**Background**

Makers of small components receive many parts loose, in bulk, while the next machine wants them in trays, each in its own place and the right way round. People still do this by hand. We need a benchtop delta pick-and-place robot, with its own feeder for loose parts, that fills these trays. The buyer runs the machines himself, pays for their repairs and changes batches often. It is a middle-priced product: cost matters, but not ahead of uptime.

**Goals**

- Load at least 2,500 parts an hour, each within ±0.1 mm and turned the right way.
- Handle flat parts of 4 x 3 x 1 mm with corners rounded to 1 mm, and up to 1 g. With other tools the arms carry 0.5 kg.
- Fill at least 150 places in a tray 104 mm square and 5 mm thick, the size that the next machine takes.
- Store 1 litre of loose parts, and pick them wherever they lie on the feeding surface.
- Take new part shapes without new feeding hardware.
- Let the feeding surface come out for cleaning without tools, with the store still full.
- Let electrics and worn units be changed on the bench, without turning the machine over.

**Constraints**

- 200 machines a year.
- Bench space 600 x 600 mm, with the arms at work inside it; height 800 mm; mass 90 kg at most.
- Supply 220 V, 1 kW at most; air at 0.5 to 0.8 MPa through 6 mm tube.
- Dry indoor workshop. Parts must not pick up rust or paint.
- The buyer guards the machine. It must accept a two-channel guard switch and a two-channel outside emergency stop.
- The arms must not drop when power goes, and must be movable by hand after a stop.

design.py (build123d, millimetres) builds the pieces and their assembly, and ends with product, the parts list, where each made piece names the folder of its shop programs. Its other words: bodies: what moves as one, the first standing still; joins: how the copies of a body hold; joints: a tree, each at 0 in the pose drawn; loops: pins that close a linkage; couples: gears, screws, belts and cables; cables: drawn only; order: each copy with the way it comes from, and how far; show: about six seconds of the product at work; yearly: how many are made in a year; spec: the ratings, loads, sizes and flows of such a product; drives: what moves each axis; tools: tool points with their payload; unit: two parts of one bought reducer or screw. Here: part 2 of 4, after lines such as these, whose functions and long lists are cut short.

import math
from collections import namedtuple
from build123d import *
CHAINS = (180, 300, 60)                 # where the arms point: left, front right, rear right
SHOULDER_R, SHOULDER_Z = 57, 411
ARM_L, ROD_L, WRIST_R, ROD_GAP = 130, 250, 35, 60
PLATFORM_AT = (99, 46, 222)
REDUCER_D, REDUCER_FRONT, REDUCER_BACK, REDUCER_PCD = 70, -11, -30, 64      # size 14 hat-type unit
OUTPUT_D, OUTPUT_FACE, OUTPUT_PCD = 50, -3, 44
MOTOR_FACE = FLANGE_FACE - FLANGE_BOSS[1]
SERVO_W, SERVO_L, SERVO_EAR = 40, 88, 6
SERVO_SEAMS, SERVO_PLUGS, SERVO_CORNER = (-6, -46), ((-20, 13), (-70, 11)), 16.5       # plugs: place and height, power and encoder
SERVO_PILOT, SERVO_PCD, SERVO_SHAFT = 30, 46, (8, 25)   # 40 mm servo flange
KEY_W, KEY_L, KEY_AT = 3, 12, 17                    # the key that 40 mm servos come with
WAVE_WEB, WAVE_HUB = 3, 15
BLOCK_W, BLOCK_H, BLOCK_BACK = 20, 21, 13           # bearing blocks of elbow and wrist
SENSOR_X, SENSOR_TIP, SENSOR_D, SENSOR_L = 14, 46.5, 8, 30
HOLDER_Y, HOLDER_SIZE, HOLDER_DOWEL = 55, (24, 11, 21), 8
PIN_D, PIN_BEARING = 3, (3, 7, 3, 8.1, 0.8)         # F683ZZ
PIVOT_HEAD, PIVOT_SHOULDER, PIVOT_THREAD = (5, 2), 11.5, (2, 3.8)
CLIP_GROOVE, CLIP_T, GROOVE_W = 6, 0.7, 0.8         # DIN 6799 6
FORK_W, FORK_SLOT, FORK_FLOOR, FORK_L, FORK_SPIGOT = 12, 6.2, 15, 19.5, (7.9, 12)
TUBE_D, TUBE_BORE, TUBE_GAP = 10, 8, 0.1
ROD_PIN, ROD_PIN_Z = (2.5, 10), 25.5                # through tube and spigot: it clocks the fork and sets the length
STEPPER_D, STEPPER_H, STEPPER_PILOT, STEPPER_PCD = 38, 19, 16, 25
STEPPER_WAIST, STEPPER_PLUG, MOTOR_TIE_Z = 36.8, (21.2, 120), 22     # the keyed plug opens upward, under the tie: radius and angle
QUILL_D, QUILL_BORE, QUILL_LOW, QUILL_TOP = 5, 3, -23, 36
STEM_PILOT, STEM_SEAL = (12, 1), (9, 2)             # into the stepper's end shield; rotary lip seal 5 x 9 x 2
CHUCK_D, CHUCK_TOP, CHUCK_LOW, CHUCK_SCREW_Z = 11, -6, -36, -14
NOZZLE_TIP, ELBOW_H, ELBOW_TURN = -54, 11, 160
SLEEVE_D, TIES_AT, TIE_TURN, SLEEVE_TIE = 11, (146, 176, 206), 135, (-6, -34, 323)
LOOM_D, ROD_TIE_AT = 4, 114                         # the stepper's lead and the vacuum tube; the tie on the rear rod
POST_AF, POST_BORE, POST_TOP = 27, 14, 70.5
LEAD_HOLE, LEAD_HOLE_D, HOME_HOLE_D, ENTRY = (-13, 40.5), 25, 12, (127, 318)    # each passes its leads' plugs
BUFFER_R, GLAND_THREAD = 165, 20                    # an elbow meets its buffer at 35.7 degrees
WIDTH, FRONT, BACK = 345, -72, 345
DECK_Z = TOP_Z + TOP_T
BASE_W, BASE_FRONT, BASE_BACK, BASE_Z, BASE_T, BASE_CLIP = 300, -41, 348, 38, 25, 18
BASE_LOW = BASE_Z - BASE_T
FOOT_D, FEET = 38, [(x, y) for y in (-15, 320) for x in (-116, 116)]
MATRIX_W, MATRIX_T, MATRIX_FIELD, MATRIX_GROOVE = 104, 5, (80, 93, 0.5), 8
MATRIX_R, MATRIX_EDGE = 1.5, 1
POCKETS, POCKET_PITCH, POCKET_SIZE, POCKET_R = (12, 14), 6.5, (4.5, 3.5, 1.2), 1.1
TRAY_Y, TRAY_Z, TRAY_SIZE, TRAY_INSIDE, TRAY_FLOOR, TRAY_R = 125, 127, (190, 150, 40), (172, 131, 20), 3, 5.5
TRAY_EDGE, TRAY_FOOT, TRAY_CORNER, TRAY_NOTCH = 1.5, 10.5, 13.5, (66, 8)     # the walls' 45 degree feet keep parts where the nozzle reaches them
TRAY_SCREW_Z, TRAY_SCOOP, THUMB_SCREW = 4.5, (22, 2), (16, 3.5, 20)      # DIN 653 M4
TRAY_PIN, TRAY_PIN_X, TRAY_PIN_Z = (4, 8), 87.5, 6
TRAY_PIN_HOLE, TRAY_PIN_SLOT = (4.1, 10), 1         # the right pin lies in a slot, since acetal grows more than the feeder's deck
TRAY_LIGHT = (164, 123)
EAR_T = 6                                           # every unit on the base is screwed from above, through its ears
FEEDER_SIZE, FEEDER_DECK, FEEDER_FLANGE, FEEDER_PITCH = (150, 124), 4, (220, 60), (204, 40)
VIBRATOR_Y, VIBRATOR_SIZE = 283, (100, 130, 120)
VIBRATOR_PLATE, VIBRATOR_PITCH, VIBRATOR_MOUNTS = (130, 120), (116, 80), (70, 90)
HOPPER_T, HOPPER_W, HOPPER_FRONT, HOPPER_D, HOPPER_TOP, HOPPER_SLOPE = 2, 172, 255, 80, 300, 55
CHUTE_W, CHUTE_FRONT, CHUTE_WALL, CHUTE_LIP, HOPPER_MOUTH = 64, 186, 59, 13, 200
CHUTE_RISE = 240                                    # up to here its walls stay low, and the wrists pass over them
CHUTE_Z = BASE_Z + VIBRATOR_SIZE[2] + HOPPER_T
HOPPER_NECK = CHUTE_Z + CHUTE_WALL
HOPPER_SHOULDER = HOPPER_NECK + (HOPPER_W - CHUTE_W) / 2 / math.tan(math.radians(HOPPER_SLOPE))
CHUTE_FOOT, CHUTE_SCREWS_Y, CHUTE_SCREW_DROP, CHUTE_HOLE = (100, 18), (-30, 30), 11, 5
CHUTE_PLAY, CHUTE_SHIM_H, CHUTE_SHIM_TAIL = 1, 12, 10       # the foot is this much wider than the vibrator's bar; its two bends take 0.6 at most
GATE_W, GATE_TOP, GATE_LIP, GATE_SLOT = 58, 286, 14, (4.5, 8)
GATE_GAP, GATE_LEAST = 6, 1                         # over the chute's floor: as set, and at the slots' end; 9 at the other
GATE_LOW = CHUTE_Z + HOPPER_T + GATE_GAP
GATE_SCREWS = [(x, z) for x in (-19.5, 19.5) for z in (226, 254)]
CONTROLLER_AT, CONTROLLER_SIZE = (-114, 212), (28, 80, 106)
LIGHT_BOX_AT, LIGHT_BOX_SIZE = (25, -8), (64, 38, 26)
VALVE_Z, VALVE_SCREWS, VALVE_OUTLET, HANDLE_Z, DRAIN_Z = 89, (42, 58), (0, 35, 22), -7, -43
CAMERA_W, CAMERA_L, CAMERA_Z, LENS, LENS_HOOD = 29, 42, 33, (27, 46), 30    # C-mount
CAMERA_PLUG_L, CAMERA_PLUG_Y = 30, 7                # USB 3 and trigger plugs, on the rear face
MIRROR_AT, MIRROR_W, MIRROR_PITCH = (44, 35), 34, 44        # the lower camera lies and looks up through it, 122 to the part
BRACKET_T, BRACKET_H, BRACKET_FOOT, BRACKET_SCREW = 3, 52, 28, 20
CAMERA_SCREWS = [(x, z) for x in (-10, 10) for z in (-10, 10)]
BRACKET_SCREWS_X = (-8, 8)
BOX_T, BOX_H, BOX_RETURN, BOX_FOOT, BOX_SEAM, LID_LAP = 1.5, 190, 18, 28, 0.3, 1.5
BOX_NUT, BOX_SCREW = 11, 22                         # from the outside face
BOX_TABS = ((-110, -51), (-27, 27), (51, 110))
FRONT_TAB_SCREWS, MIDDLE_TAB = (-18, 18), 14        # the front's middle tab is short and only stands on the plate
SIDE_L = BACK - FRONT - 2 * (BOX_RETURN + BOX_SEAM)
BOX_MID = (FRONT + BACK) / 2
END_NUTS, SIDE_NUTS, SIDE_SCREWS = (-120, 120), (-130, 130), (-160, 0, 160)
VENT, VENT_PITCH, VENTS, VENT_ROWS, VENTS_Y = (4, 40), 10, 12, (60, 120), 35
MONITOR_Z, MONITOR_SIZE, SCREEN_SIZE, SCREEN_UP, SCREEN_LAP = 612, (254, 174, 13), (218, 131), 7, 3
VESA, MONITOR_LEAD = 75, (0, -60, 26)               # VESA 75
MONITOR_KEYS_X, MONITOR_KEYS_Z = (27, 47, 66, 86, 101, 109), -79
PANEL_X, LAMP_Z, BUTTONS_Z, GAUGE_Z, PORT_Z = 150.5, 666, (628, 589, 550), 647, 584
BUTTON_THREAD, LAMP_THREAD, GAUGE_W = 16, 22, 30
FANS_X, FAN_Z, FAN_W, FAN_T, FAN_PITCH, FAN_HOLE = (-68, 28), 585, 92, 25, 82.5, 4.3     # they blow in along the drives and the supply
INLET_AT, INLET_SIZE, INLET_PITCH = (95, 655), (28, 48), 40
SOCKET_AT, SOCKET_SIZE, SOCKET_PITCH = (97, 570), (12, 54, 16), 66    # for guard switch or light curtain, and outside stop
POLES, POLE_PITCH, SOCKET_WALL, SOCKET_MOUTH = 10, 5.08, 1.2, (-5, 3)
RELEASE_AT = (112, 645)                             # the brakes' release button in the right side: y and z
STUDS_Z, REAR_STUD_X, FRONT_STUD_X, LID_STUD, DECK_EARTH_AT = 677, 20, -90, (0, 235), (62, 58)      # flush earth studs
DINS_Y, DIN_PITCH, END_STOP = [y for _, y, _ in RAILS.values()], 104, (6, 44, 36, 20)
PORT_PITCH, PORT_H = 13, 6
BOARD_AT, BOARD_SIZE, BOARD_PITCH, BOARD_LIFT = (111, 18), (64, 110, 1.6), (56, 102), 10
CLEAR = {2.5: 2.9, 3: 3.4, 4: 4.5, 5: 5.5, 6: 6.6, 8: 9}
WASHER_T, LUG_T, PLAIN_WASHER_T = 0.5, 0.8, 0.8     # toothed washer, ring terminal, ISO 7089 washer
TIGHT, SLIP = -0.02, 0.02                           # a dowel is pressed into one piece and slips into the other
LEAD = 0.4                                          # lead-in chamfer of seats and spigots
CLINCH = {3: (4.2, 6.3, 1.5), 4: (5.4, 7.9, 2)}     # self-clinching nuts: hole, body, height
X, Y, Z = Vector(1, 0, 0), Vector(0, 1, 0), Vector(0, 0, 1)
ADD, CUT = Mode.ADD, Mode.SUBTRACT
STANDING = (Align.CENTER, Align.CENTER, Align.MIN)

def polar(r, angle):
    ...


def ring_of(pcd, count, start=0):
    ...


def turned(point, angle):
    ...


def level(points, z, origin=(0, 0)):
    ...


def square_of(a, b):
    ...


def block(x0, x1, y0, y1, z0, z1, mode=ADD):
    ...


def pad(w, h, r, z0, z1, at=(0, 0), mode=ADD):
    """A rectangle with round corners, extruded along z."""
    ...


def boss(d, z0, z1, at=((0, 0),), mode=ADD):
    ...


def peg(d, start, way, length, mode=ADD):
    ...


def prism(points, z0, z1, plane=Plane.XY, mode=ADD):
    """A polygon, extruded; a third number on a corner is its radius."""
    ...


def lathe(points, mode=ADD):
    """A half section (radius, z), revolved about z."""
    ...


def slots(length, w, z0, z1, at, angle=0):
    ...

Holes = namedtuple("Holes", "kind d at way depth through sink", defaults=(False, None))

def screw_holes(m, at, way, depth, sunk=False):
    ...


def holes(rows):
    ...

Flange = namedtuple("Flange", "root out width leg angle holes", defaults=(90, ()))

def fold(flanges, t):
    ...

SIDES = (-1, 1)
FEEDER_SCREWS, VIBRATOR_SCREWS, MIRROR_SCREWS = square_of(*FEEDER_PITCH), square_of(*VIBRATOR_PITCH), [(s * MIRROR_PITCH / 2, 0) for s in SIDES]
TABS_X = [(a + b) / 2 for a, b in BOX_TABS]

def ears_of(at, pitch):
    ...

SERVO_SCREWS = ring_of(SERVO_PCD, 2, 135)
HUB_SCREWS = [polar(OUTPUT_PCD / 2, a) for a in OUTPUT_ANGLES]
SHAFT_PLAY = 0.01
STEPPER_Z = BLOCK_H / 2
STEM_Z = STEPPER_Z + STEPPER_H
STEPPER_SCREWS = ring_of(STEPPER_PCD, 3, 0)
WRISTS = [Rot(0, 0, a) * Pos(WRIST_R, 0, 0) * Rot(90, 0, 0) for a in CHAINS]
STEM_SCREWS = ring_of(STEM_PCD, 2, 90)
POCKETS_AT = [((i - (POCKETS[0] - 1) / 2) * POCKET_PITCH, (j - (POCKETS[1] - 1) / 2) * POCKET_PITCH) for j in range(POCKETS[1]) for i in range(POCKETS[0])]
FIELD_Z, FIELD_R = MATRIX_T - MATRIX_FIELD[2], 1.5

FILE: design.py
def make_matrix_tray():
    with BuildPart() as tray:
        pad(MATRIX_W, MATRIX_W, MATRIX_R, 0, MATRIX_T)
        chamfer(tray.edges().group_by(Axis.Z)[-1], MATRIX_EDGE)
        pad(*MATRIX_FIELD[:2], FIELD_R, FIELD_Z, MATRIX_T, mode=CUT)
        slots(MATRIX_W, MATRIX_GROOVE, FIELD_Z, MATRIX_T, [(0, 0)])
        with BuildSketch(Plane.XY.offset(FIELD_Z)):
            with Locations(*POCKETS_AT):
                RectangleRounded(*POCKET_SIZE[:2], POCKET_R)
        extrude(amount=-POCKET_SIZE[2], mode=CUT)
    return tray.part


# ======================================================================== feeder, hopper and camera bracket

TRAY_UNDER = TRAY_SIZE[2] - TRAY_INSIDE[2] - TRAY_FLOOR
TRAY_WALL = (TRAY_SIZE[1] - TRAY_LIGHT[1]) / 2
TRAY_HOLES = [screw_holes(4, [(0, TRAY_SCOOP[1] - TRAY_SIZE[1] / 2, TRAY_SCREW_Z)], -Y, TRAY_WALL - TRAY_SCOOP[1]),
              Holes("drill", TRAY_PIN_HOLE[0], [(-TRAY_PIN_X, TRAY_SIZE[1] / 2, TRAY_PIN_Z)], Y, TRAY_PIN_HOLE[1])]


def make_feeder_tray():
    """Its thin floor is lit from below. With the thumb screw out it slides 20 forward, off its pins and from under the chute, and lifts out."""
    with BuildPart() as tray:
        w, d, h = TRAY_SIZE
        floor = h - TRAY_INSIDE[2]
        pad(w, d, TRAY_R, 0, h)
        pad(*TRAY_INSIDE[:2], TRAY_CORNER, floor, h, mode=CUT)
        fillet(tray.edges().group_by(Axis.Z)[-1], TRAY_EDGE)
        chamfer(tray.edges().filter_by_position(Axis.Z, floor - 0.01, floor + 0.01).filter_by(lambda e: e.bounding_box().size.Z < 0.01), TRAY_FOOT)
        block(-TRAY_NOTCH[0] / 2, TRAY_NOTCH[0] / 2, 0, d, h - TRAY_NOTCH[1], h, CUT)
        pad(TRAY_LIGHT[0], d, TRAY_R, 0, TRAY_UNDER, (0, TRAY_WALL), CUT)
        chamfer(tray.edges().group_by(Axis.Z)[0], LEAD)
        peg(TRAY_SCOOP[0], (0, -d / 2, TRAY_SCREW_Z), Y, TRAY_SCOOP[1], CUT)
        holes(TRAY_HOLES)
        with BuildSketch(Plane.XZ.offset(-d / 2)):
            with Locations((TRAY_PIN_X, TRAY_PIN_Z)):
                SlotCenterToCenter(TRAY_PIN_SLOT, TRAY_PIN_HOLE[0])
        extrude(amount=TRAY_PIN_HOLE[1], mode=CUT)
    return tray.part


CHUTE_L, CHUTE_FLAT = HOPPER_FRONT + HOPPER_D - CHUTE_FRONT, CHUTE_W / 2 - 2 * HOPPER_T
CHUTE_SIDE = [(-CHUTE_L / 2, 0), (CHUTE_L / 2, 0), (CHUTE_L / 2, CHUTE_WALL - 2 * HOPPER_T),
              (CHUTE_L / 2 - HOPPER_D - 2 * HOPPER_T, CHUTE_WALL - 2 * HOPPER_T),
              (CHUTE_RISE - CHUTE_FRONT - CHUTE_L / 2, CHUTE_LIP - 2 * HOPPER_T), (-CHUTE_L / 2, CHUTE_LIP - 2 * HOPPER_T)]
CHUTE_FOLDS = [Flange((s * CHUTE_FLAT, CHUTE_L / 2), X * s, CHUTE_L, [(-s * u, v) for u, v in CHUTE_SIDE][::-s]) for s in SIDES]


def make_chute():
    with BuildPart() as chute:
        block(-CHUTE_FLAT, CHUTE_FLAT, 0, CHUTE_L, 0, HOPPER_T)
        fold(CHUTE_FOLDS, HOPPER_T)
    return chute.part


FOOT_FLAT = CHUTE_FLAT + CHUTE_PLAY / 2
CHUTE_FOOT_FOLDS = [Flange((s * FOOT_FLAT, 0), X * s, CHUTE_FOOT[0], CHUTE_FOOT[1] - 2 * HOPPER_T, 90, [(y, CHUTE_SCREW_DROP - 2 * HOPPER_T, CHUTE_HOLE) for y in CHUTE_SCREWS_Y]) for s in SIDES]


def make_chute_foot():
    """Drops over the vibrator's top bar. Its left leg, welded flush with the chute's wall, is screwed to the bar and centres the chute."""
    with BuildPart() as foot:
        block(-FOOT_FLAT, FOOT_FLAT, -CHUTE_FOOT[0] / 2, CHUTE_FOOT[0] / 2, 0, HOPPER_T)
        fold(CHUTE_FOOT_FOLDS, HOPPER_T)
    return foot.part


def make_chute_shim():
    """Fills the gap behind the foot's right leg, so its screws clamp solid; it is picked from sheet of 0.5 to 1.5, and pushed in by its tail."""
    with BuildPart() as shim:
        pad(CHUTE_FOOT[0] + CHUTE_SHIM_TAIL, CHUTE_SHIM_H, 3, 0, CHUTE_PLAY, (CHUTE_SHIM_TAIL / 2, 0))
        boss(CHUTE_HOLE, 0, CHUTE_PLAY, [(y, 0) for y in CHUTE_SCREWS_Y], CUT)
    return shim.part


def hopper_outline(*neck):
    half = [(HOPPER_W / 2, HOPPER_TOP), (HOPPER_W / 2, HOPPER_SHOULDER), (CHUTE_W / 2, HOPPER_NECK), *neck]
    return [(-x, z) for x, z in half] + half[::-1]


def make_hopper_front():
    with BuildPart() as wall:
        tongue = CHUTE_W / 2 - HOPPER_T - 0.1
        prism(hopper_outline((tongue, HOPPER_NECK), (tongue, HOPPER_MOUTH)), 0, HOPPER_T)
        boss(CLINCH[4][0], 0, HOPPER_T, GATE_SCREWS, CUT)
    return wall.part


def make_hopper_back():
    with BuildPart() as wall:
        prism(hopper_outline((CHUTE_W / 2, CHUTE_Z)), 0, HOPPER_T)
    return wall.part


HOPPER_SETBACK = 2 * HOPPER_T * math.tan(math.radians(HOPPER_SLOPE / 2))
HOPPER_UPRIGHT = HOPPER_TOP - HOPPER_SHOULDER - HOPPER_SETBACK
HOPPER_FOLDS = [Flange((HOPPER_UPRIGHT, 0), X, HOPPER_D, (HOPPER_W - CHUTE_W) / 2 / math.sin(math.radians(HOPPER_SLOPE)) - HOPPER_SETBACK, HOPPER_SLOPE)]


def make_hopper_side():
    with BuildPart() as wall:
        block(0, HOPPER_UPRIGHT, -HOPPER_D / 2, HOPPER_D / 2, 0, HOPPER_T)
        fold(HOPPER_FOLDS, HOPPER_T)
    return wall.part


GATE_FOLDS = [Flange((0, GATE_TOP - 2 * HOPPER_T), Y, GATE_W, GATE_LIP - 2 * HOPPER_T)]


def make_gate():
    """Sets the depth of the stream of parts; four screws clamp it in its slots."""
    with BuildPart() as gate:
        block(-GATE_W / 2, GATE_W / 2, GATE_LOW, GATE_TOP - 2 * HOPPER_T, 0, HOPPER_T)
        slots(GATE_SLOT[1], GATE_SLOT[0], 0, HOPPER_T, [(x, z + GATE_GAP - GATE_LEAST - GATE_SLOT[1] / 2) for x, z in GATE_SCREWS], 90)
        fold(GATE_FOLDS, HOPPER_T)
    return gate.part


BRACKET_FOLDS = [Flange((0, 2 * BRACKET_T), -Y, CAMERA_W + 3, BRACKET_FOOT - 2 * BRACKET_T, 90, [(x, BRACKET_SCREW - 2 * BRACKET_T, CLEAR[4]) for x in BRACKET_SCREWS_X])]


def make_camera_bracket():
    with BuildPart() as bracket:
        w = BRACKET_FOLDS[0].width
        block(-w / 2, w / 2, 2 * BRACKET_T, BRACKET_H, 0, BRACKET_T)
        boss(CLEAR[3], 0, BRACKET_T, [(x, CAMERA_Z + z) for x, z in CAMERA_SCREWS], CUT)
        fold(BRACKET_FOLDS, BRACKET_T)
    return bracket.part


# ======================================================================== control box
# Panels are drawn with their outside on z = 0 and y up from the top plate, so the front panel's x is the cell's -x.

BOX_BEND = 2 * BOX_T


def rim_of(width, nuts):
    return Flange((0, BOX_H - BOX_BEND), Y, width, BOX_RETURN - BOX_BEND, 90, [(x, BOX_NUT - BOX_BEND, CLINCH[3][0]) for x in nuts])


def foot_of(x, width, screws, hole=CLEAR[4], reach=BOX_FOOT):
    return Flange((x, BOX_BEND), -Y, width, reach - BOX_BEND, 90, [(u, BOX_SCREW - BOX_BEND, hole) for u in screws])


END_FLAT = WIDTH / 2 - BOX_BEND
END_FOLDS = [*[Flange((s * END_FLAT, BOX_H / 2), X * s, BOX_H - 2 * BOX_BEND - 1, BOX_RETURN - BOX_BEND) for s in SIDES],
             rim_of(2 * END_FLAT - 1, END_NUTS)]
FRONT_FOLDS = END_FOLDS + [foot_of(x, b - a, FRONT_TAB_SCREWS) if x else foot_of(x, b - a, [], reach=MIDDLE_TAB) for x, (a, b) in zip(TABS_X, BOX_TABS)]
REAR_FOLDS = END_FOLDS + [foot_of(x, b - a, [0], CLINCH[4][0]) for x, (a, b) in zip(TABS_X, BOX_TABS)]
SIDE_FOLDS = [rim_of(SIDE_L, SIDE_NUTS), foot_of(0, SIDE_L, SIDE_SCREWS)]


def make_front_panel():
    with BuildPart() as panel:
        block(-END_FLAT, END_FLAT, BOX_BEND, BOX_H - BOX_BEND, 0, BOX_T)
        boss(BUTTON_THREAD + 0.3, 0, BOX_T, [(-PANEL_X, z - DECK_Z) for z in BUTTONS_Z], CUT)
        boss(LAMP_THREAD + 0.3, 0, BOX_T, [(-PANEL_X, LAMP_Z - DECK_Z), (PANEL_X, PORT_Z - DECK_Z)], CUT)
        pad(GAUGE_W + 0.6, GAUGE_W + 0.6, 0.8, 0, BOX_T, (PANEL_X, GAUGE_Z - DECK_Z), CUT)
        boss(CLEAR[4], 0, BOX_T, [(x, MONITOR_Z - DECK_Z + z) for x, z in square_of(VESA, VESA)], CUT)
        boss(MONITOR_LEAD[2], 0, BOX_T, [(MONITOR_LEAD[0], MONITOR_Z - DECK_Z + MONITOR_LEAD[1])], CUT)
        boss(4, 0, BOX_T, [(-FRONT_STUD_X, STUDS_Z - DECK_Z)], CUT)
        fold(FRONT_FOLDS, BOX_T)
    return panel.part


FAN_SCREWS_AT = [(x + u, FAN_Z + v) for x in FANS_X for u, v in square_of(FAN_PITCH, FAN_PITCH)]
INLET_SCREWS_AT = [(INLET_AT[0] + s * INLET_PITCH / 2, INLET_AT[1]) for s in SIDES]
SOCKET_SCREWS_AT = ears_of(SOCKET_AT, SOCKET_PITCH)


def make_rear_panel():
    with BuildPart() as panel:
        block(-END_FLAT, END_FLAT, BOX_BEND, BOX_H - BOX_BEND, 0, BOX_T)
        for k in range(-5, 6):
            chord = 2 * math.sqrt((FAN_W / 2 - 5) ** 2 - (7 * k) ** 2)
            slots(round(chord), VENT[0], 0, BOX_T, [(x, FAN_Z - DECK_Z + 7 * k) for x in FANS_X])
        boss(CLEAR[4], 0, BOX_T, [(x, z - DECK_Z) for x, z in FAN_SCREWS_AT], CUT)
        pad(INLET_SIZE[0] + 0.6, INLET_SIZE[1] + 0.6, 1, 0, BOX_T, (INLET_AT[0], INLET_AT[1] - DECK_Z), CUT)
        pad(SOCKET_SIZE[0] + 0.6, SOCKET_SIZE[1] + 0.6, 1, 0, BOX_T, (SOCKET_AT[0], SOCKET_AT[1] - DECK_Z), CUT)
        boss(CLEAR[3], 0, BOX_T, [(x, z - DECK_Z) for x, z in INLET_SCREWS_AT + SOCKET_SCREWS_AT], CUT)
        boss(4, 0, BOX_T, [(REAR_STUD_X, STUDS_Z - DECK_Z)], CUT)
        fold(REAR_FOLDS, BOX_T)
    return panel.part


def side_wall():
    """As on the right. Its vents lie at the front, so the air must pass every unit."""
    block(-SIDE_L / 2, SIDE_L / 2, BOX_BEND, BOX_H - BOX_BEND, 0, BOX_T)
    slots(VENT[1], VENT[0], 0, BOX_T, [(BOX_MID - VENTS_Y + (k - (VENTS - 1) / 2) * VENT_PITCH, y) for y in VENT_ROWS for k in range(VENTS)], 90)
    boss(4, 0, BOX_T, [(0, STUDS_Z - DECK_Z)], CUT)
    fold(SIDE_FOLDS, BOX_T)


def make_side_panel():
    with BuildPart() as panel:
        side_wall()
        boss(BUTTON_THREAD + 0.3, 0, BOX_T, [(BOX_MID - RELEASE_AT[0], RELEASE_AT[1] - DECK_Z)], CUT)
    return panel.part


def make_left_panel():
    with BuildPart() as panel:
        side_wall()
        mirror(about=Plane.YZ, mode=Mode.REPLACE)
    return panel.part


LID_Z = DECK_Z + BOX_H
LID_SCREWS_AT = ([(x, y) for y in (FRONT + BOX_NUT, BACK - BOX_NUT) for x in END_NUTS]
                 + [(s * (WIDTH / 2 - BOX_NUT), BOX_MID + y) for s in SIDES for y in SIDE_NUTS])


def make_lid():
    with BuildPart() as lid:
        pad(WIDTH + 2 * LID_LAP, BACK - FRONT, 2, 0, BOX_T, (0, BOX_MID))
        boss(CLEAR[3] + 0.4, 0, BOX_T, LID_SCREWS_AT, CUT)
        boss(4, 0, BOX_T, [LID_STUD], CUT)
    return lid.part


def make_io_board():
    with BuildPart() as board:
        pad(*BOARD_SIZE[:2], 2, 0, BOARD_SIZE[2])
        boss(3.2, 0, BOARD_SIZE[2], square_of(*BOARD_PITCH), CUT)
    return board.part


# ======================================================================== bought: drive units

MOTOR_HEAD = (4.2, 1.2)
SERVO_HOLES = [Holes("tap", 2, [(s * SERVO_CORNER, s * SERVO_CORNER, 1 + MOTOR_HEAD[1] - SERVO_L) for s in SIDES], -Z, 6),
               Holes("tap", 2, [(-2, SERVO_W / 2 + high - MOTOR_HEAD[1], z) for z, high in SERVO_PLUGS], Y, 6)]


def make_servo_motor():
    """Case with stator, brake coil and encoder head; the mounting face is z = 0."""
    with BuildPart() as case:
        half, notch = SERVO_W / 2, 12.4
        pad(SERVO_W, SERVO_W, 2, 1 - SERVO_L, 0)
        for z in SERVO_SEAMS:
            pad(SERVO_W + 1, SERVO_W + 1, 2, z - 0.5, z, mode=CUT)
            pad(SERVO_W - 0.8, SERVO_W - 0.8, 1.6, z - 0.5, z)
        for s in SIDES:
            prism([(-s * notch, s * notch, 2), (-s * SERVO_W, s * notch), (-s * SERVO_W, s * SERVO_W), (-s * notch, s * SERVO_W)][::-1], -SERVO_L, -SERVO_EAR, mode=CUT)
        boss(SERVO_PILOT, 0, 2.5)
        boss(35, -SERVO_L, 1 - SERVO_L)
        for z, high in SERVO_PLUGS:          # keyed plugs, each held by a screw
            prism([(-11, half), (12, half), (12, half + high, 9), (-11, half + high, 3)], z - 10, z + 10)
            peg(10, (-8, half + 6, z), -X, 8)
        for row in SERVO_HOLES:
            for p in row.at:
                peg(MOTOR_HEAD[0], p, row.way, MOTOR_HEAD[1], CUT)
        holes(SERVO_HOLES)
        boss(CLEAR[4], -SERVO_EAR, 0, SERVO_SCREWS, CUT)
        r = SERVO_SHAFT[0] / 2 + 0.02
        lathe([(0, 2.5), (r, 2.5), (r, -9), (10.3, -9), (10.3, -47), (r, -47), (r, -56), (14.3, -56), (14.3, -60), (r, -60), (r, -76), (12.5, -76), (12.5, -81), (0, -81)], CUT)
    return case.part


SERVO_SHAFT_HOLES = [Holes("tap", 3, [(0, 0, SERVO_SHAFT[1])], Z, 7)]


def make_servo_rotor():
    """Shaft with magnets, brake disc and encoder disc."""
    with BuildPart() as rotor:
        r, tip = SERVO_SHAFT[0] / 2, SERVO_SHAFT[1]
        lathe([(0, tip), (r - LEAD, tip), (r, tip - LEAD), (r, -9.1), (10, -9.1), (10, -46.9), (r, -46.9), (r, -56.2), (14, -56.2), (14, -59.8), (r, -59.8),
               (r, -78), (12, -78), (12, -79), (0, -79)])
        block(-KEY_W / 2, KEY_W / 2, r - 1.8, r, KEY_AT - KEY_L / 2, KEY_AT + KEY_L / 2, CUT)
        holes(SERVO_SHAFT_HOLES)
    return rotor.part


def make_key():
    with BuildPart() as key:
        r = SERVO_SHAFT[0] / 2
        block(-KEY_W / 2, KEY_W / 2, r - 1.8, r - 1.8 + KEY_W, KEY_AT - KEY_L / 2, KEY_AT + KEY_L / 2)
    return key.part


RACE_Z, CUP_R, SHAFT_END = -20, 18, MOTOR_FACE + SERVO_SHAFT[1]
OUTPUT_HOLES = [Holes("tap", 3, level(HUB_SCREWS, OUTPUT_FACE), Z, 7)]


def make_flexspline():
    """Hat-shaped flexspline on the outer ring of the crossed-roller bearing, with its lip seal."""
    with BuildPart() as ring:
        r, bore = REDUCER_D / 2, OUTPUT_D / 2 + 0.03
        lathe([(CUP_R - 0.5, -5), (CUP_R, -5), (CUP_R, REDUCER_BACK + 2), (bore, REDUCER_BACK + 2), (bore, RACE_Z - 3), (bore + 3, RACE_Z), (bore, RACE_Z + 3),
               (bore, REDUCER_FRONT), (r - LEAD, REDUCER_FRONT), (r, REDUCER_FRONT - LEAD), (r, REDUCER_BACK + LEAD), (r - LEAD, REDUCER_BACK), (CUP_R - 0.5, REDUCER_BACK)])
        boss(CLEAR[3], REDUCER_BACK, REDUCER_FRONT, ring_of(REDUCER_PCD, 8), CUT)
    return ring.part


def make_circular_spline():
    """Circular spline on the bearing's inner ring: the output."""
    with BuildPart() as ring:
        r, low = OUTPUT_D / 2, REDUCER_BACK + 2.5
        lathe([(CUP_R + 0.1, OUTPUT_FACE), (r - LEAD, OUTPUT_FACE), (r, OUTPUT_FACE - LEAD), (r, RACE_Z + 3), (r + 3, RACE_Z), (r, RACE_Z - 3), (r, low),
               (CUP_R + 1.5, low), (CUP_R + 1.5, -13), (CUP_R + 0.1, -13)])
        holes(OUTPUT_HOLES)
    return ring.part

def make_wave_generator():
    with BuildPart() as cam:
        r, web, low = SERVO_SHAFT[0] / 2, SHAFT_END + WAVE_WEB, SHAFT_END - WAVE_HUB
        lathe([(r + LEAD, low), (9, low), (9, -12), (CUP_R - 0.55, -12), (CUP_R - 0.55, -5.5), (5, -5.5), (5, web), (CLEAR[3] / 2, web), (CLEAR[3] / 2, SHAFT_END), (r, SHAFT_END), (r, low + LEAD)])
        block(-KEY_W / 2, KEY_W / 2, 0, r + 1.4, low, SHAFT_END - 1, CUT)
    return cam.part


def make_home_switch():
    with BuildPart() as switch:
        r = SENSOR_D / 2
        lathe([(0, 0), (r - LEAD, 0), (r, LEAD), (r, SENSOR_L - 3), (2.5, SENSOR_L), (0, SENSOR_L)])
    return switch.part


def race_of(bearing):
    return (2 * bearing[0] + bearing[1]) / 6


def raceway(r, w):
    return [(r, -w / 2 - 0.5), (r + 0.5, -w / 2), (r, 0.5 - w / 2)]


def make_outer_ring(bearing):
    """Flanged miniature bearing: its flange's face is z = 0, and the shields lie a little deeper."""
    with BuildPart() as ring:
        _, d, w, flange, t = bearing
        race, lip = race_of(bearing) + 0.03, d / 2 - 0.7
        lathe([(race, -0.2), (lip, -0.2), (lip, 0), (flange / 2, 0), (flange / 2, -t), (d / 2, -t), (d / 2, 0.15 - w), (d / 2 - 0.15, -w), (lip, -w), (lip, 0.2 - w), (race, 0.2 - w),
               *raceway(race, w)])
    return ring.part


def make_inner_ring(bearing):
    with BuildPart() as ring:
        bore, race, w = bearing[0] / 2, race_of(bearing), bearing[2]
        lathe([(bore, 0), (bore, -w), (race, -w), *raceway(race, w), (race, 0)])
    return ring.part


def make_pivot_screw():
    with BuildPart() as screw:
        (d, h), (m, length), r = PIVOT_HEAD, PIVOT_THREAD, (PIN_D - SHAFT_PLAY) / 2
        lathe([*shank_of(m, PIVOT_SHOULDER + length)[:3], (m / 2, -PIVOT_SHOULDER), (r - 0.2, -PIVOT_SHOULDER), (r, 0.2 - PIVOT_SHOULDER), (r, 0),
               (d / 2, 0), (d / 2, h - 0.2), (d / 2 - 0.2, h), (0, h)])
        prism(hexagon(2), 0.7, h, mode=CUT)
    return screw.part


def make_shim(bore, d, t):
    with BuildPart() as shim:
        boss(d, 0, t)
        boss(bore + 0.05, 0, t, mode=CUT)
    return shim.part


TUBE_FROM = FORK_L + TUBE_GAP


def make_rod():
    with BuildPart() as rod:
        boss(TUBE_D, TUBE_FROM, ROD_L - TUBE_FROM)
        boss(TUBE_BORE, TUBE_FROM, ROD_L - TUBE_FROM, mode=CUT)
        for z in (ROD_PIN_Z, ROD_L - ROD_PIN_Z):
            peg(ROD_PIN[0] + SLIP, (-TUBE_D, 0, z), X, 2 * TUBE_D, CUT)
    return rod.part


SLEEVE_OFF, SLEEVE_PINCH = (TUBE_D + SLEEVE_D) / 2 + 0.2, 0.6       # its tie is drawn tight into the sleeve


def make_cable_tie():
    with BuildPart() as tie:
        with BuildSketch():
            for grow, mode in ((0.8, ADD), (0, CUT)):
                Circle(TUBE_D / 2 + grow, mode=mode)
                with Locations((SLEEVE_OFF, 0)):
                    Circle(SLEEVE_D / 2 + 0.2 + grow, mode=mode)
                Rectangle(SLEEVE_OFF, 2 * (3.5 + grow), align=(Align.MIN, Align.CENTER), mode=mode)
        extrude(amount=1.25, both=True)
        block(SLEEVE_OFF - 2, SLEEVE_OFF + 2, SLEEVE_D / 2 + 0.4, SLEEVE_D / 2 + 4, -2, 2)
    return tie.part


def make_motor_tie():
    """Holds the lead to the stepper's waist, so no pull reaches its plug."""
    with BuildPart() as tie:
        out = STEPPER_PLUG[0]
        touch = math.degrees(math.acos((STEPPER_WAIST - LOOM_D) / 2 / out))
        with BuildSketch():
            for grow, mode in ((0.8, ADD), (0, CUT)):
                (a, b), (c, d) = polar(STEPPER_WAIST / 2 + grow, touch), polar(LOOM_D / 2 + grow, touch)
                Circle(STEPPER_WAIST / 2 + grow, mode=mode)
                with Locations((out, 0)):
                    Circle(LOOM_D / 2 + grow, mode=mode)
                Polygon((a, -b), (out + c, -d), (out + c, d), (a, b), align=None, mode=mode)
        extrude(amount=1.25, both=True)
        block(-STEPPER_WAIST / 2 - 3.8, -STEPPER_WAIST / 2 - 0.2, -2, 2, -2, 2)
    return tie.part


def make_ring_tie(bore):
    with BuildPart() as tie:
        r = bore / 2
        lathe([(r, -1.25), (r + 0.8, -1.25), (r + 0.8, 1.25), (r, 1.25)])
        block(r + 0.2, r + 3.8, -2, 2, -2, 2)
    return tie.part


def make_clip(d, w, t, reach, m):
    """P-clip: its eye lies on z = 0 round the origin, and its loop runs along y."""
    with BuildPart() as clip:
        block(-w / 2, reach, -w / 2, w / 2, 0, 2 * t)
        peg(d + 2 * t, (reach, -w / 2, d / 2 + t), Y, w)
        peg(d, (reach, -w / 2, d / 2 + t), Y, w, CUT)
        boss(CLEAR[m], 0, 2 * t, mode=CUT)
    return clip.part


def make_stem_seal():
    """Its lip presses lightly on the shaft, so it drags far less than an O-ring."""
    with BuildPart() as seal:
        r, t, lip = STEM_SEAL[0] / 2 + 0.05, STEM_SEAL[1], QUILL_D / 2 - 0.1
        lathe([(r - 0.2, t), (lip + 0.3, t), (lip, 0.4), (lip + 0.5, 0.2), (lip + 0.8, t - 0.7), (r - 0.7, t - 0.7), (r - 0.7, 0), (r - 0.3, 0), (r, 0.3), (r, t - 0.2)])
    return seal.part


STEPPER_SOCKET = (*polar(*STEPPER_PLUG), STEPPER_Z + 7)
STEPPER_HOLES = [Holes("tap", 3, level(STEPPER_SCREWS, STEPPER_Z), -Z, 5), Holes("tap", 2.5, level(STEM_SCREWS, STEM_Z), Z, 4)]


def make_stepper():
    with BuildPart() as case:
        r, bore, a, b = STEPPER_D / 2, QUILL_D / 2 + 0.02, STEPPER_Z, STEM_Z
        seat, floor, waist = STEM_PILOT[0] / 2, b - STEM_PILOT[1] - 0.2, STEPPER_WAIST / 2
        lathe([(bore, a - 1.5), (STEPPER_PILOT / 2, a - 1.5), (STEPPER_PILOT / 2, a), (r, a), (r, a + 5), (waist, a + 5), (waist, b - 5), (r, b - 5), (r, b - 1), (r - 1, b),
               (seat + LEAD, b), (seat, b - LEAD), (seat, floor), (bore, floor), (bore, b - 4), (6.7, b - 4), (6.7, a + 4), (bore, a + 4)])
        out = STEPPER_PLUG[0] + 3.5
        prism([turned(p, STEPPER_PLUG[1]) for p in ((r - 2, -5), (out, -5), (out, 5), (r - 2, 5))], a + 0.5, STEPPER_SOCKET[2])
        holes(STEPPER_HOLES)
    return case.part


def make_stepper_rotor():
    with BuildPart() as rotor:
        boss(QUILL_D, QUILL_LOW, QUILL_TOP)
        chamfer(rotor.edges().filter_by(GeomType.CIRCLE), 0.3)
        boss(13, STEPPER_Z + 4.1, STEM_Z - 4.1)
        boss(QUILL_BORE, QUILL_LOW, QUILL_TOP, mode=CUT)
        block(-3, 3, -3, 0.5 - QUILL_D / 2, CHUCK_SCREW_Z - 2, CHUCK_SCREW_Z + 2, CUT)
    return rotor.part


def make_air_elbow():
    with BuildPart() as elbow:
        boss(5, -4, 0)
        prism([polar(4.9, a) for a in range(0, 360, 60)], 0, 4)
        boss(10, 4, ELBOW_H + 5)
        fillet(elbow.edges().group_by(Axis.Z)[-1], 2)
        peg(9, (0, 0, ELBOW_H), X, 12)
        peg(11, (12, 0, ELBOW_H), X, 9)
        boss(2.5, -4, ELBOW_H, mode=CUT)
        peg(4, (-1.5, 0, ELBOW_H), X, 23, CUT)
    return elbow.part


def make_nozzle():
    with BuildPart() as nozzle:
        z = CHUCK_LOW
        lathe([(1, z + 5), (2.5, z + 5), (2.5, z), (4.5, z), (4.5, z - 2), (2.6, z - 2), (2.6, z - 5), (3, z - 5), (3, z - 8), (2.2, z - 8), (2.2, z - 11), (1, z - 12), (1, NOZZLE_TIP), (0.6, NOZZLE_TIP), (0.6, z - 10), (1, z - 9)])
    return nozzle.part


def make_nozzle_collar():
    with BuildPart() as collar:
        z = CHUCK_LOW - 2
        lathe([(2.6, z), (6.5, z), (6.5, z - 3), (4.5, z - 6), (3, z - 6), (3, z - 3), (2.6, z - 3)])
    return collar.part


# ======================================================================== bought: feeders, cameras and air

FEEDER_H = TRAY_Z - BASE_Z
FEEDER_HOLES = [Holes("tap", 4, [(0, -TRAY_LIGHT[1] / 2, FEEDER_H + TRAY_SCREW_Z)], -Y, 11)]
FEEDER_SOCKET, VIBRATOR_SOCKET = (-FEEDER_SIZE[0] / 2 - 6, 0, 25), (-VIBRATOR_SIZE[0] / 2 - 6, 0, 34)


def make_feeder():
    """Base, four voice coils and four springs under a deck with the backlight, which stops the tray, and two pins, which hold its rear down."""
    with BuildPart() as feeder:
        w, d = FEEDER_SIZE
        deck, back = FEEDER_H - FEEDER_DECK, TRAY_SIZE[1] / 2 + 0.5
        pad(*FEEDER_FLANGE, 5, 0, EAR_T)
        pad(w, d, 8, 0, 56)
        boss(34, 56, deck, square_of(76, 56))
        boss(12, 56, deck, square_of(w - 20, d - 20))
        pad(TRAY_SIZE[0] - 4, TRAY_SIZE[1] + 4, 1.5, deck, FEEDER_H, (0, 5))
        pad(TRAY_LIGHT[0] - 0.6, TRAY_LIGHT[1], TRAY_R + 0.5, FEEDER_H, FEEDER_H + TRAY_UNDER - 2)
        for x in (-TRAY_PIN_X, TRAY_PIN_X):
            block(x - 4, x + 4, back, back + 6, FEEDER_H, FEEDER_H + 2 * TRAY_PIN_Z)
            peg(TRAY_PIN[0], (x, back, FEEDER_H + TRAY_PIN_Z), -Y, TRAY_PIN[1])
        chamfer([e for e in feeder.edges().filter_by(GeomType.CIRCLE) if abs(e.arc_center.Y - back + TRAY_PIN[1]) < 0.01], 1)
        peg(12, FEEDER_SOCKET, X, 6)
        boss(CLEAR[5], 0, EAR_T, FEEDER_SCREWS, CUT)
        holes(FEEDER_HOLES)
    return feeder.part


def make_thumb_screw():
    with BuildPart() as screw:
        d, h, length = THUMB_SCREW
        lathe([*shank_of(4, length), (d / 2 - LEAD, 0), (d / 2, LEAD), (d / 2, h - LEAD), (d / 2 - LEAD, h), (0, h)])
    return screw.part


VIBRATOR_HOLES = [Holes("tap", 4, [(s * (CHUTE_W / 2 - HOPPER_T), y, CHUTE_Z - BASE_Z - CHUTE_SCREW_DROP) for y in CHUTE_SCREWS_Y], X * s, 8) for s in SIDES]


def make_vibrator():
    """Foot plate, rubber mounts, counterweight, electromagnet, two leaning spring packs and the top plate."""
    with BuildPart() as vibrator:
        w, d, h = VIBRATOR_SIZE
        bar = CHUTE_W / 2 - HOPPER_T
        pad(*VIBRATOR_PLATE, 4, 0, EAR_T)
        boss(CLEAR[5], 0, EAR_T, VIBRATOR_SCREWS, CUT)
        boss(22, EAR_T, 16, square_of(*VIBRATOR_MOUNTS))
        pad(w, d, 4, 16, 97)
        block(-bar - 4, bar + 4, -d / 2, d / 2, 44, 97, CUT)
        boss(48, 44, h - 24)
        boss(20, h - 24, h - 16)
        for y in (-d / 2 + 3, d / 2 - 32):
            prism([(y, 44), (y + 5, 44), (y + 22, h - 16), (y + 17, h - 16)], 4 - bar, bar - 4, Plane.YZ)
        prism([(-bar, h - 16), (bar, h - 16), (bar, h, 3), (-bar, h, 3)], -52, 52, Plane.XZ)
        peg(10, VIBRATOR_SOCKET, X, 6)
        holes(VIBRATOR_HOLES)
    return vibrator.part


# Sockets: where each lies, and the way it opens
CONTROLLER_SOCKETS = {"feeder": ((0, -CONTROLLER_SIZE[1] / 2, 30), -Y),
                      **{name: ((0, CONTROLLER_SIZE[1] / 2, z), Y) for name, z in (("vibrator", 28), ("supply", 44), ("Ethernet", 60))}}
LIGHT_BOX_SOCKETS = {"camera": ((5, -LIGHT_BOX_SIZE[1] / 2, 14), -Y),
                     **{name: ((x, 0, LIGHT_BOX_SIZE[2]), Z) for name, x in (("ring", -20), ("trigger", 6), ("supply", 20))}}


def make_case(size, screws, sockets):
    """A controller on a foot plate with two ears."""
    with BuildPart() as case:
        Box(*size, align=STANDING)
        fillet(case.edges().filter_by(Axis.X).group_by(Axis.Z)[-1], 6)
        pad(*[max(side, 2 * ear + 12) for side, ear in zip(size, screws[-1])], 2, 0, EAR_T)
        boss(CLEAR[5], 0, EAR_T, screws, CUT)
        for at, way in sockets.values():
            peg(10, at, -way, 2, CUT)
    return case.part


CAMERA_HOLES = [Holes("tap", 3, [(-CAMERA_W / 2, y, z) for y, z in CAMERA_SCREWS], -X, 4.5)]


def make_camera():
    with BuildPart() as camera:
        pad(CAMERA_W, CAMERA_W, 1.5, -CAMERA_L / 2, CAMERA_L / 2)
        r, z, top = LENS[0] / 2, CAMERA_L / 2, CAMERA_L / 2 + LENS[1]
        lathe([(0, z), (r - 1, z), (r - 1, z + 8), (r, z + 8), (r, z + 18), (r - 1, z + 18), (r - 1, z + 24), (r, z + 24), (r, top - 7),
               (LENS_HOOD / 2, top - 7), (LENS_HOOD / 2, top), (r - 2, top), (r - 3, top - 3), (0, top - 2)])
        pad(18, 9, 2, -z - CAMERA_PLUG_L, -z, (0, CAMERA_PLUG_Y))
        boss(11, -z - CAMERA_PLUG_L, -z, [(0, -CAMERA_PLUG_Y)])
        holes(CAMERA_HOLES)
    return camera.part


MIRROR_H = CAMERA_Z + MIRROR_W / 2 + 4


def make_camera_mirror():
    """A mirror at 45 degrees in a housing that opens toward -x and upward, with a ring of LEDs round the upper opening."""
    with BuildPart() as housing:
        pad(MIRROR_PITCH + 10, 12, 2, 0, BRACKET_T)
        pad(MIRROR_W, MIRROR_W, 2, 0, MIRROR_H)
        r, low = MIRROR_W / 2 - 3, CAMERA_Z - MIRROR_W / 2 + 3
        prism([(-MIRROR_W, low), (-r, low), (r, CAMERA_Z + r), (-MIRROR_W, CAMERA_Z + r)], -r, r, Plane.XZ, CUT)
        boss(2 * r - 4, CAMERA_Z + r, MIRROR_H, mode=CUT)
        boss(CLEAR[4], 0, BRACKET_T, MIRROR_SCREWS, CUT)
    return housing.part


def make_air_unit():
    """Shut-off valve, filter and regulator on one bracket; its back is y = 0."""
    with BuildPart() as unit:
        block(-10, 10, 0, 3, -18, VALVE_SCREWS[1] + 6)
        block(-12, 12, 3, 30, -18, 18)
        boss(20, 18, 32, [(0, 20)])
        boss(20, -48, -18, [(0, 20)])
        peg(10, (0, 30, -8), Y, 10)
        peg(8, (0, 30, 10), Y, 5)
        peg(9, VALVE_OUTLET, -Z, 18)
        peg(6, (-12, 16, HANDLE_Z), -X, 3)
        peg(5, (-9, 20, DRAIN_Z), -X, 4)
        for z in VALVE_SCREWS:
            peg(CLEAR[4], (0, 0, z), Y, 3, CUT)
    return unit.part


def make_valve_handle():
    with BuildPart() as handle:
        prism([(-15, -3), (-24, -2), (-28, -6), (-43, -6, 3), (-45, 4), (-51, 9), (-50, 13), (-30, 8, 5), (-24, 4), (-15, 3)], -20, -12, Plane.XZ.shift_origin((0, 0, HANDLE_Z)))
    return handle.part


def make_drain_knob():
    with BuildPart() as knob:
        peg(9, (-13, 20, DRAIN_Z), -X, 8)
        fillet(knob.edges().sort_by(Axis.X)[0], 3)
    return knob.part


def make_foot():
    with BuildPart() as foot:
        r = FOOT_D / 2
        lathe([(0, 0), (r - 3, 0), (r - 1.5, 1.5), (r, BASE_LOW), (4, BASE_LOW), (4, BASE_LOW + 11), (0, BASE_LOW + 11)])
    return foot.part


# ======================================================================== bought: panel parts (the panel's face is z = 0) and electrics

MONITOR_HOLES = [Holes("tap", 4, level(square_of(VESA, VESA), 0), -Z, 6)]


def make_monitor():
    with BuildPart() as monitor:
        w, h, t = MONITOR_SIZE
        pad(w, h, 2, 0, t)
        chamfer(monitor.edges().group_by(Axis.Z)[-1], 1)
        pad(*SCREEN_SIZE, 0.5, t - 1, t, (0, SCREEN_UP), CUT)
        pad(*[v + 2 * SCREEN_LAP + 3 for v in SCREEN_SIZE], 1, t - 2.2, t - 1, (0, SCREEN_UP), CUT)
        boss(2, t - 0.5, t, [(x, MONITOR_KEYS_Z) for x in MONITOR_KEYS_X], CUT)
        pad(18, 10, 2, -8, 0, MONITOR_LEAD[:2])
        holes(MONITOR_HOLES)
    return monitor.part


def make_screen():
    with BuildPart() as screen:
        pad(*[v + 2 * SCREEN_LAP for v in SCREEN_SIZE], 0.5, MONITOR_SIZE[2] - 2.2, MONITOR_SIZE[2] - 1, (0, SCREEN_UP))
    return screen.part


def make_button():
    with BuildPart() as button:
        r = BUTTON_THREAD / 2
        lathe([(0, 2), (5.5, 2), (5.8, 1), (6.4, 1), (6.7, 2), (8.3, 2), (9.5, 0.8), (9.5, 0), (r, 0), (r, -16), (r - 1, -16), (r - 1, -30), (0, -30)])
    return button.part


STOP_RING = (36, 1.5)


def make_stop_button():
    """Latching emergency stop; its mushroom head stands on the yellow ring."""
    with BuildPart() as stop:
        r, t = BUTTON_THREAD / 2, STOP_RING[1]
        lathe([(0, 20), (12, 20), (14.5, 17.5), (14.5, 12), (10, 10), (10, t), (r, t), (r, -16), (r - 1, -16), (r - 1, -30), (0, -30)])
    return stop.part


def make_stop_ring():
    with BuildPart() as ring:
        boss(STOP_RING[0], 0, STOP_RING[1])
        boss(BUTTON_THREAD + 0.3, 0, STOP_RING[1], mode=CUT)
    return ring.part


def make_lamp():
    with BuildPart() as lamp:
        boss(32, 0, 12)
        fillet(lamp.edges().group_by(Axis.Z)[-1], 6)
        boss(LAMP_THREAD, -16, 0)
        boss(20, -40, -16)
    return lamp.part


def make_usb_port():
    """Panel socket under a hinged cap."""
    with BuildPart() as port:
        pad(35, 41, 5, 0, 3)
        pad(31, 37, 3.5, 2, 3, mode=CUT)
        boss(29, 2, 11, [(0, -1)])
        fillet(port.edges().group_by(Axis.Z)[-1], 1.5)
        for s in SIDES:
            block(s * 4.5, s * 10.5, 8, 29, 0.5, 9)
        peg(5, (-5, 22, 5), X, 10)
        boss(LAMP_THREAD, -16, 0)
        boss(18, -28, -16)
    return port.part


def make_vacuum_switch():
    with BuildPart() as switch:
        pad(GAUGE_W + 4, GAUGE_W + 4, 3, 0, 5)
        pad(GAUGE_W, GAUGE_W - 3, 1.5, 3.5, 5, (0, -1.5), CUT)
        pad(GAUGE_W, GAUGE_W, 1, -25, 0)
        boss(9, -33, -25)
    return switch.part


def make_switch_face():
    with BuildPart() as face:
        pad(GAUGE_W, GAUGE_W - 3, 1.5, 3.5, 4.6, (0, -1.5))
        pad(23, 15, 1, 4.3, 4.6, (0, 2.5), CUT)
        for x, w in ((-10, 6), (0, 11), (10, 6)):
            pad(w, 4.5, 2, 4.6, 5.4, (x, -11))
    return face.part


def make_switch_clip():
    with BuildPart() as clip:
        pad(GAUGE_W + 5, GAUGE_W + 5, 2, -BOX_T - 10, -BOX_T)
        pad(GAUGE_W, GAUGE_W, 1, -BOX_T - 10, -BOX_T, mode=CUT)
    return clip.part


def make_fan():
    with BuildPart() as fan:
        pad(FAN_W, FAN_W, 4, 0, FAN_T)
        boss(FAN_W - 3, 0, FAN_T, mode=CUT)
        boss(34, 0, FAN_T - 1)
        with PolarLocations(FAN_W / 4, 4, 45), Locations((0, 0, 1)):
            Box(FAN_W / 2, 3, 2)
        with PolarLocations(28, 7), Locations(Pos(0, 0, 13) * Rot(40, 0, 0)):
            Box(28, 20, 1)
        boss(FAN_HOLE, 0, FAN_T, square_of(FAN_PITCH, FAN_PITCH), CUT)
    return fan.part


def make_inlet():
    """IEC 60320 C14 socket with switch, fuse and filter."""
    with BuildPart() as inlet:
        w, h = INLET_SIZE
        pad(INLET_PITCH + 9, h + 6, 4, 0, 3)
        pad(w, h, 1, -36, 0)
        prism([(-12, -20), (12, -20), (12, -8), (7.5, -3.5), (-7.5, -3.5), (-12, -8)], -13, 3, mode=CUT)
        for x, y in ((-7, -13.5), (7, -13.5), (0, -9.5)):
            block(x - 1, x + 1, y - 2, y + 2, -13, -1)
        block(-10, 10, 9, 21, 3, 6)
        boss(CLEAR[3], 0, 3, [(s * INLET_PITCH / 2, 0) for s in SIDES], CUT)
    return inlet.part


def make_safety_socket():
    """Feed-through header; a rib in its mouth keys the plug."""
    with BuildPart() as header:
        w, h, deep = SOCKET_SIZE
        pad(w + 4, SOCKET_PITCH + 9, 2, 0, SOCKET_MOUTH[1])
        pad(w, h, 1, -deep, 0)
        block(SOCKET_WALL - w / 2, w / 2 - SOCKET_WALL, SOCKET_WALL - h / 2, h / 2 - SOCKET_WALL, *SOCKET_MOUTH, CUT)
        block(w / 2 - 2 * SOCKET_WALL, w / 2, -1, 1, *SOCKET_MOUTH)
        boss(CLEAR[3], 0, SOCKET_MOUTH[1], ears_of((0, 0), SOCKET_PITCH), CUT)
    return header.part


def make_safety_plug():
    """Takes the user's wires in spring terminals."""
    with BuildPart() as plug:
        w, h, top = SOCKET_SIZE[0] - 2 * SOCKET_WALL, SOCKET_SIZE[1] - 2 * SOCKET_WALL, 13
        block(-w / 2, w / 2, -h / 2, h / 2, *SOCKET_MOUTH)
        block(w / 2 - SOCKET_WALL, w / 2, -1, 1, *SOCKET_MOUTH, CUT)
        pad(w + 4, h, 1, SOCKET_MOUTH[1], top)
        boss(3, top - 6, top, [(0, (k - (POLES - 1) / 2) * POLE_PITCH) for k in range(POLES)], CUT)
    return plug.part


def make_module(size, pitch, plugs):
    """A drive with two ears, its back on z = 0 and its fins along y; plugs: (y, length) along its face."""
    with BuildPart() as module:
        w, h, d = size
        block(-w / 2, w / 2, -h / 2, h / 2, 0, 4)
        block(-w / 2, w / 2, 10 - h / 2, h / 2 - 10, 4, d - 8)
        for z in range(10, d - 16, 8):
            block(w / 4, w / 2, -h / 2, h / 2, z, z + 5, CUT)
        for y, length in plugs.values():
            block(-7, 7, y - length / 2, y + length / 2, d - 8, d)
        boss(CLEAR[4], 0, 4, ears_of((0, 0), pitch), CUT)
    return module.part


DIN_PROFILE = [(13.5, 0), (13.5, 6.5), (17.5, 6.5), (17.5, 7.5), (12.5, 7.5), (12.5, 1)]      # EN 60715 TH35-7.5


def make_din_rail(length):
    with BuildPart() as rail:
        prism(DIN_PROFILE + [(-y, z) for y, z in DIN_PROFILE[::-1]], -length / 2, length / 2, Plane.YZ)
        boss(CLEAR[4], 0, 1, [(s * DIN_PITCH / 2, 0) for s in SIDES], CUT)
    return rail.part


def terminals_of(size, pitch, tiers=1):
    """The front row of a rail unit's terminals, and the rear row; a second tier lies on its nose."""
    w, h, d, nose = size
    count = int(w // pitch)
    return [[((k - (count - 1) / 2) * pitch, s * (span / 2 - 5), z) for k in range(count)] for span, z in ((h, d - 14), (nose, d))[:tiers] for s in SIDES]


def make_rail_unit(size, pitch=None, tiers=1):
    """A unit that clips on the rail, with a row of terminals on each side of its nose."""
    with BuildPart() as unit:
        w, h, d, nose = size
        block(-w / 2, w / 2, -h / 2, h / 2, 4.5, d - 14)
        block(-w / 2, w / 2, -nose / 2, nose / 2, d - 14, d)
        block(-w / 2, w / 2, -16, 16, 4.5, 7.5, CUT)
        block(-w / 2, w / 2, -17.5, 17.5, 6.5, 7.5, CUT)
        for row in terminals_of(size, pitch, tiers) if pitch else []:
            holes([Holes("drill", 0.6 * pitch, row, Z, 3)])
    return unit.part


def ports_of(names):
    return {name: PORT_PITCH * (k - (len(names) - 1) / 2) for k, name in enumerate(names)}


def make_deck_unit(size, pitch, fins, ports):
    """A unit that stands on two ears, with its fins toward -x and its plugs on top."""
    with BuildPart() as unit:
        w, d, h = size
        block(-w / 2, w / 2, -pitch / 2 - 5, pitch / 2 + 5, 0, 4)
        block(-w / 2, w / 2, -d / 2, d / 2, 4, h)
        for k in range(fins):
            z = 4 + (k + 0.5) * (h - 4) / fins
            block(-w / 2, 10 - w / 2, -d / 2, d / 2, z - 2.5, z + 2.5, CUT)
        for y in ports_of(ports).values():
            block(-7, 7, y - 4.5, y + 4.5, h, h + PORT_H)
        boss(CLEAR[4], 0, 4, ears_of((0, 0), pitch), CUT)
    return unit.part


# ======================================================================== bought: standard parts

def hexagon(af):
    return [polar(af / math.sqrt(3), a) for a in range(0, 360, 60)]


def shank_of(m, length):
    c = min(0.12 * m, 0.6)
    return [(0, -length), (m / 2 - c, -length), (m / 2, c - length), (m / 2, 0)]


def make_cap_screw(m, length):
    with BuildPart() as screw:
        r, key = {2: (1.9, 1.5), 2.5: (2.25, 2), 3: (2.75, 2.5), 4: (3.5, 3), 5: (4.25, 4), 6: (5, 5), 8: (6.5, 6)}[m]
        lathe([*shank_of(m, length), (r, 0), (r, 0.9 * m), (0.9 * r, m), (0, m)])
        prism(hexagon(key), 0.45 * m, m, mode=CUT)
    return screw.part


def make_button_screw(m, length):
    with BuildPart() as screw:
        r, h = 0.95 * m, 0.55 * m
        lathe([*shank_of(m, length), (r, 0), (r, 0.15 * h), (0.9 * r, 0.4 * h), (0.68 * r, 0.75 * h), (0.43 * r, h), (0, h)])
        prism(hexagon({3: 2, 4: 2.5}[m]), 0.35 * h, h, mode=CUT)
    return screw.part


def make_set_screw(m, length):
    with BuildPart() as screw:
        lathe([*shank_of(m, length), (0, 0)])
        prism(hexagon(m / 2), -0.39 * m, 0, mode=CUT)
    return screw.part


def make_dowel(d, length):
    with BuildPart() as dowel:
        boss(d, 0, length)
        chamfer(dowel.edges().filter_by(GeomType.CIRCLE), d / 10)
    return dowel.part


def make_nut(d, af, h):
    with BuildPart() as nut:
        prism(hexagon(af), 0, h)
        boss(d, 0, h, mode=CUT)
    return nut.part


def make_lock_nut():
    with BuildPart() as nut:
        add(make_nut(4, 7, 3.2))
        lathe([(2, 3.2), (3.3, 3.2), (3.3, 4.5), (2.8, 5), (2, 5)])
    return nut.part


def make_washer():
    with BuildPart() as washer:
        boss(9, 0, PLAIN_WASHER_T)
        boss(4.3, 0, PLAIN_WASHER_T, mode=CUT)
    return washer.part


def make_clinch_nut(m):
    with BuildPart() as nut:
        hole, body, h = CLINCH[m]
        lathe([(m / 2, -0.9), (hole / 2, -0.9), (hole / 2, 0), (body / 2, 0), (body / 2, h), (m / 2, h)])
    return nut.part


def make_standoff():
    with BuildPart() as standoff:
        prism(hexagon(5.5), 0, BOARD_LIFT)
        boss(3, -6, 0)
        boss(3, BOARD_LIFT - 7, BOARD_LIFT, mode=CUT)
    return standoff.part


def make_circlip():
    with BuildPart() as clip:
        boss(12, 0, CLIP_T)
        boss(CLIP_GROOVE, 0, CLIP_T, mode=CUT)
        block(0, 6, -2.63, 2.63, 0, CLIP_T, CUT)
    return clip.part


def make_o_ring(bore, cord):
    with BuildPart() as ring:
        Torus((bore + cord) / 2, cord / 2)
    return ring.part


def make_stud():
    with BuildPart() as stud:
        lathe([(0, 0), (2, 0), (2, 9.5), (1.55, 10), (0, 10)])
    return stud.part


def make_toothed_washer():
    with BuildPart() as washer:
        boss(6.4, 0, WASHER_T)
        with PolarLocations(3.4, 10):
            Box(1.2, 1.2, WASHER_T, align=STANDING)
        boss(4.3, 0, WASHER_T, mode=CUT)
    return washer.part


def make_lug():
    with BuildPart() as lug:
        boss(8, 0, LUG_T)
        block(0, 9, -2, 2, 0, LUG_T)
        peg(4, (7, 0, 2), X, 8)
        boss(4.3, 0, LUG_T, mode=CUT)
    return lug.part


def make_grommet():
    """Slit down one side, so it goes round leads that are already in their hole."""
    with BuildPart() as grommet:
        r = LEAD_HOLE_D / 2
        lathe([(r - 1.2, -8), (r - 0.3, -8), (r + 0.1, -7), (r + 0.1, 0), (r + 3, 0), (r + 3, 1.5), (r - 0.6, 1.5), (r - 1.2, 0.9)])
        block(0, r + 3, -0.25, 0.25, -8, 1.5, CUT)
    return grommet.part


def make_post_bush():
    """Its flared mouth keeps the sleeve off the post's edge."""
    with BuildPart() as bush:
        r, way = POST_BORE / 2, SLEEVE_D / 2 + 0.1
        lathe([(way, -5), (r - 0.3, -5), (r + 0.1, -4), (r + 0.1, 0), (r + 3, 0), (r + 3, 4), (way + 2.5, 4), (way + 0.8, 2.5), (way, 0)])
    return bush.part


GLAND_H = 28


def make_gland():
    """Grips the sleeve, so no pull reaches the plug or the push-in fitting."""
    with BuildPart() as gland:
        r = GLAND_THREAD / 2
        prism(hexagon(24), 0, 4)
        lathe([(0, -9), (r - 0.8, -9), (r, -8.2), (r, 7), (13, 7), (13, 21), (9.5, GLAND_H), (0, GLAND_H)])
        boss(SLEEVE_D + 2, -9, 18, mode=CUT)
        boss(SLEEVE_D, 18, GLAND_H, mode=CUT)
    return gland.part


def make_buffer():
    with BuildPart() as buffer:
        lathe([(0, -3), (4.2, -3), (5, 0), (0, 0)])
    return buffer.part



Chain = namedtuple("Chain", "angle drive arm elbow wrist elbow_shaft wrist_shaft tops lows")
PLATFORM = Pos(*PLATFORM_AT)


def frame(origin, x, z):
    return Plane(origin, x_dir=x, z_dir=z).location


def point(place, *at):
    return list((place * Pos(*at)).position) if at else list(place.position)


def heading(place, way=Z):
    return list((place * Pos(way)).position - place.position)


def wrist_of(k, platform):
    """The middle of a wrist shaft, with x along its chain's arm."""
    return Vector(*turned(platform, -CHAINS[k]), platform[2]) + X * WRIST_R


def arm_angle(k, platform):
    """How far above level an arm stands when the platform is at that place."""
    wrist = wrist_of(k, platform)
    out, up = wrist.X - SHOULDER_R, wrist.Z - SHOULDER_Z
    span = math.hypot(out, up)
    return math.degrees(math.atan2(up, out) + math.acos((ARM_L ** 2 + span ** 2 + wrist.Y ** 2 - ROD_L ** 2) / (2 * ARM_L * span)))


def chain_of(k):
    turn, wrist, angle = Rot(0, 0, CHAINS[k]), wrist_of(k, PLATFORM_AT), arm_angle(k, PLATFORM_AT)
    c, s = polar(ARM_L, angle)
    elbow = Vector(SHOULDER_R + c, 0, SHOULDER_Z + s)
    rod = (wrist - elbow).normalized()
    pin = rod.cross(Y).normalized()
    drive = turn * Pos(SHOULDER_R, 0, SHOULDER_Z) * Rot(90, 0, 0)
    arm = drive * Rot(0, 0, angle)
    return Chain(angle, drive, arm, arm * Pos(ARM_L, 0, 0), PLATFORM * WRISTS[k], turn * frame(elbow, pin, -Y), turn * frame(wrist, pin, -Y),
                 [turn * frame(elbow + Y * (s * ROD_GAP / 2), pin, rod) for s in SIDES], [turn * frame(wrist + Y * (s * ROD_GAP / 2), pin, -rod) for s in SIDES])


DELTA = [chain_of(k) for k in range(len(CHAINS))]
DRIVES, ARMS = [c.drive for c in DELTA], [c.arm for c in DELTA]
MOTORS = [d * Pos(0, 0, MOTOR_FACE) for d in DRIVES]
HOLDERS = [d * Pos(SENSOR_X, HOLDER_Y, 0) for d in DRIVES]
BLOCKS = [c.elbow for c in DELTA] + [c.wrist for c in DELTA]
SHAFTS = [c.elbow_shaft for c in DELTA] + [c.wrist_shaft for c in DELTA]
RODS = [top for c in DELTA for top in c.tops]
FORKS = RODS + [low for c in DELTA for low in c.lows]
OVER = Rot(180, 0, 0)
BLOCK_FACES = [Pos(0, 0, -BLOCK_W / 2) * OVER, Pos(0, 0, BLOCK_W / 2)]
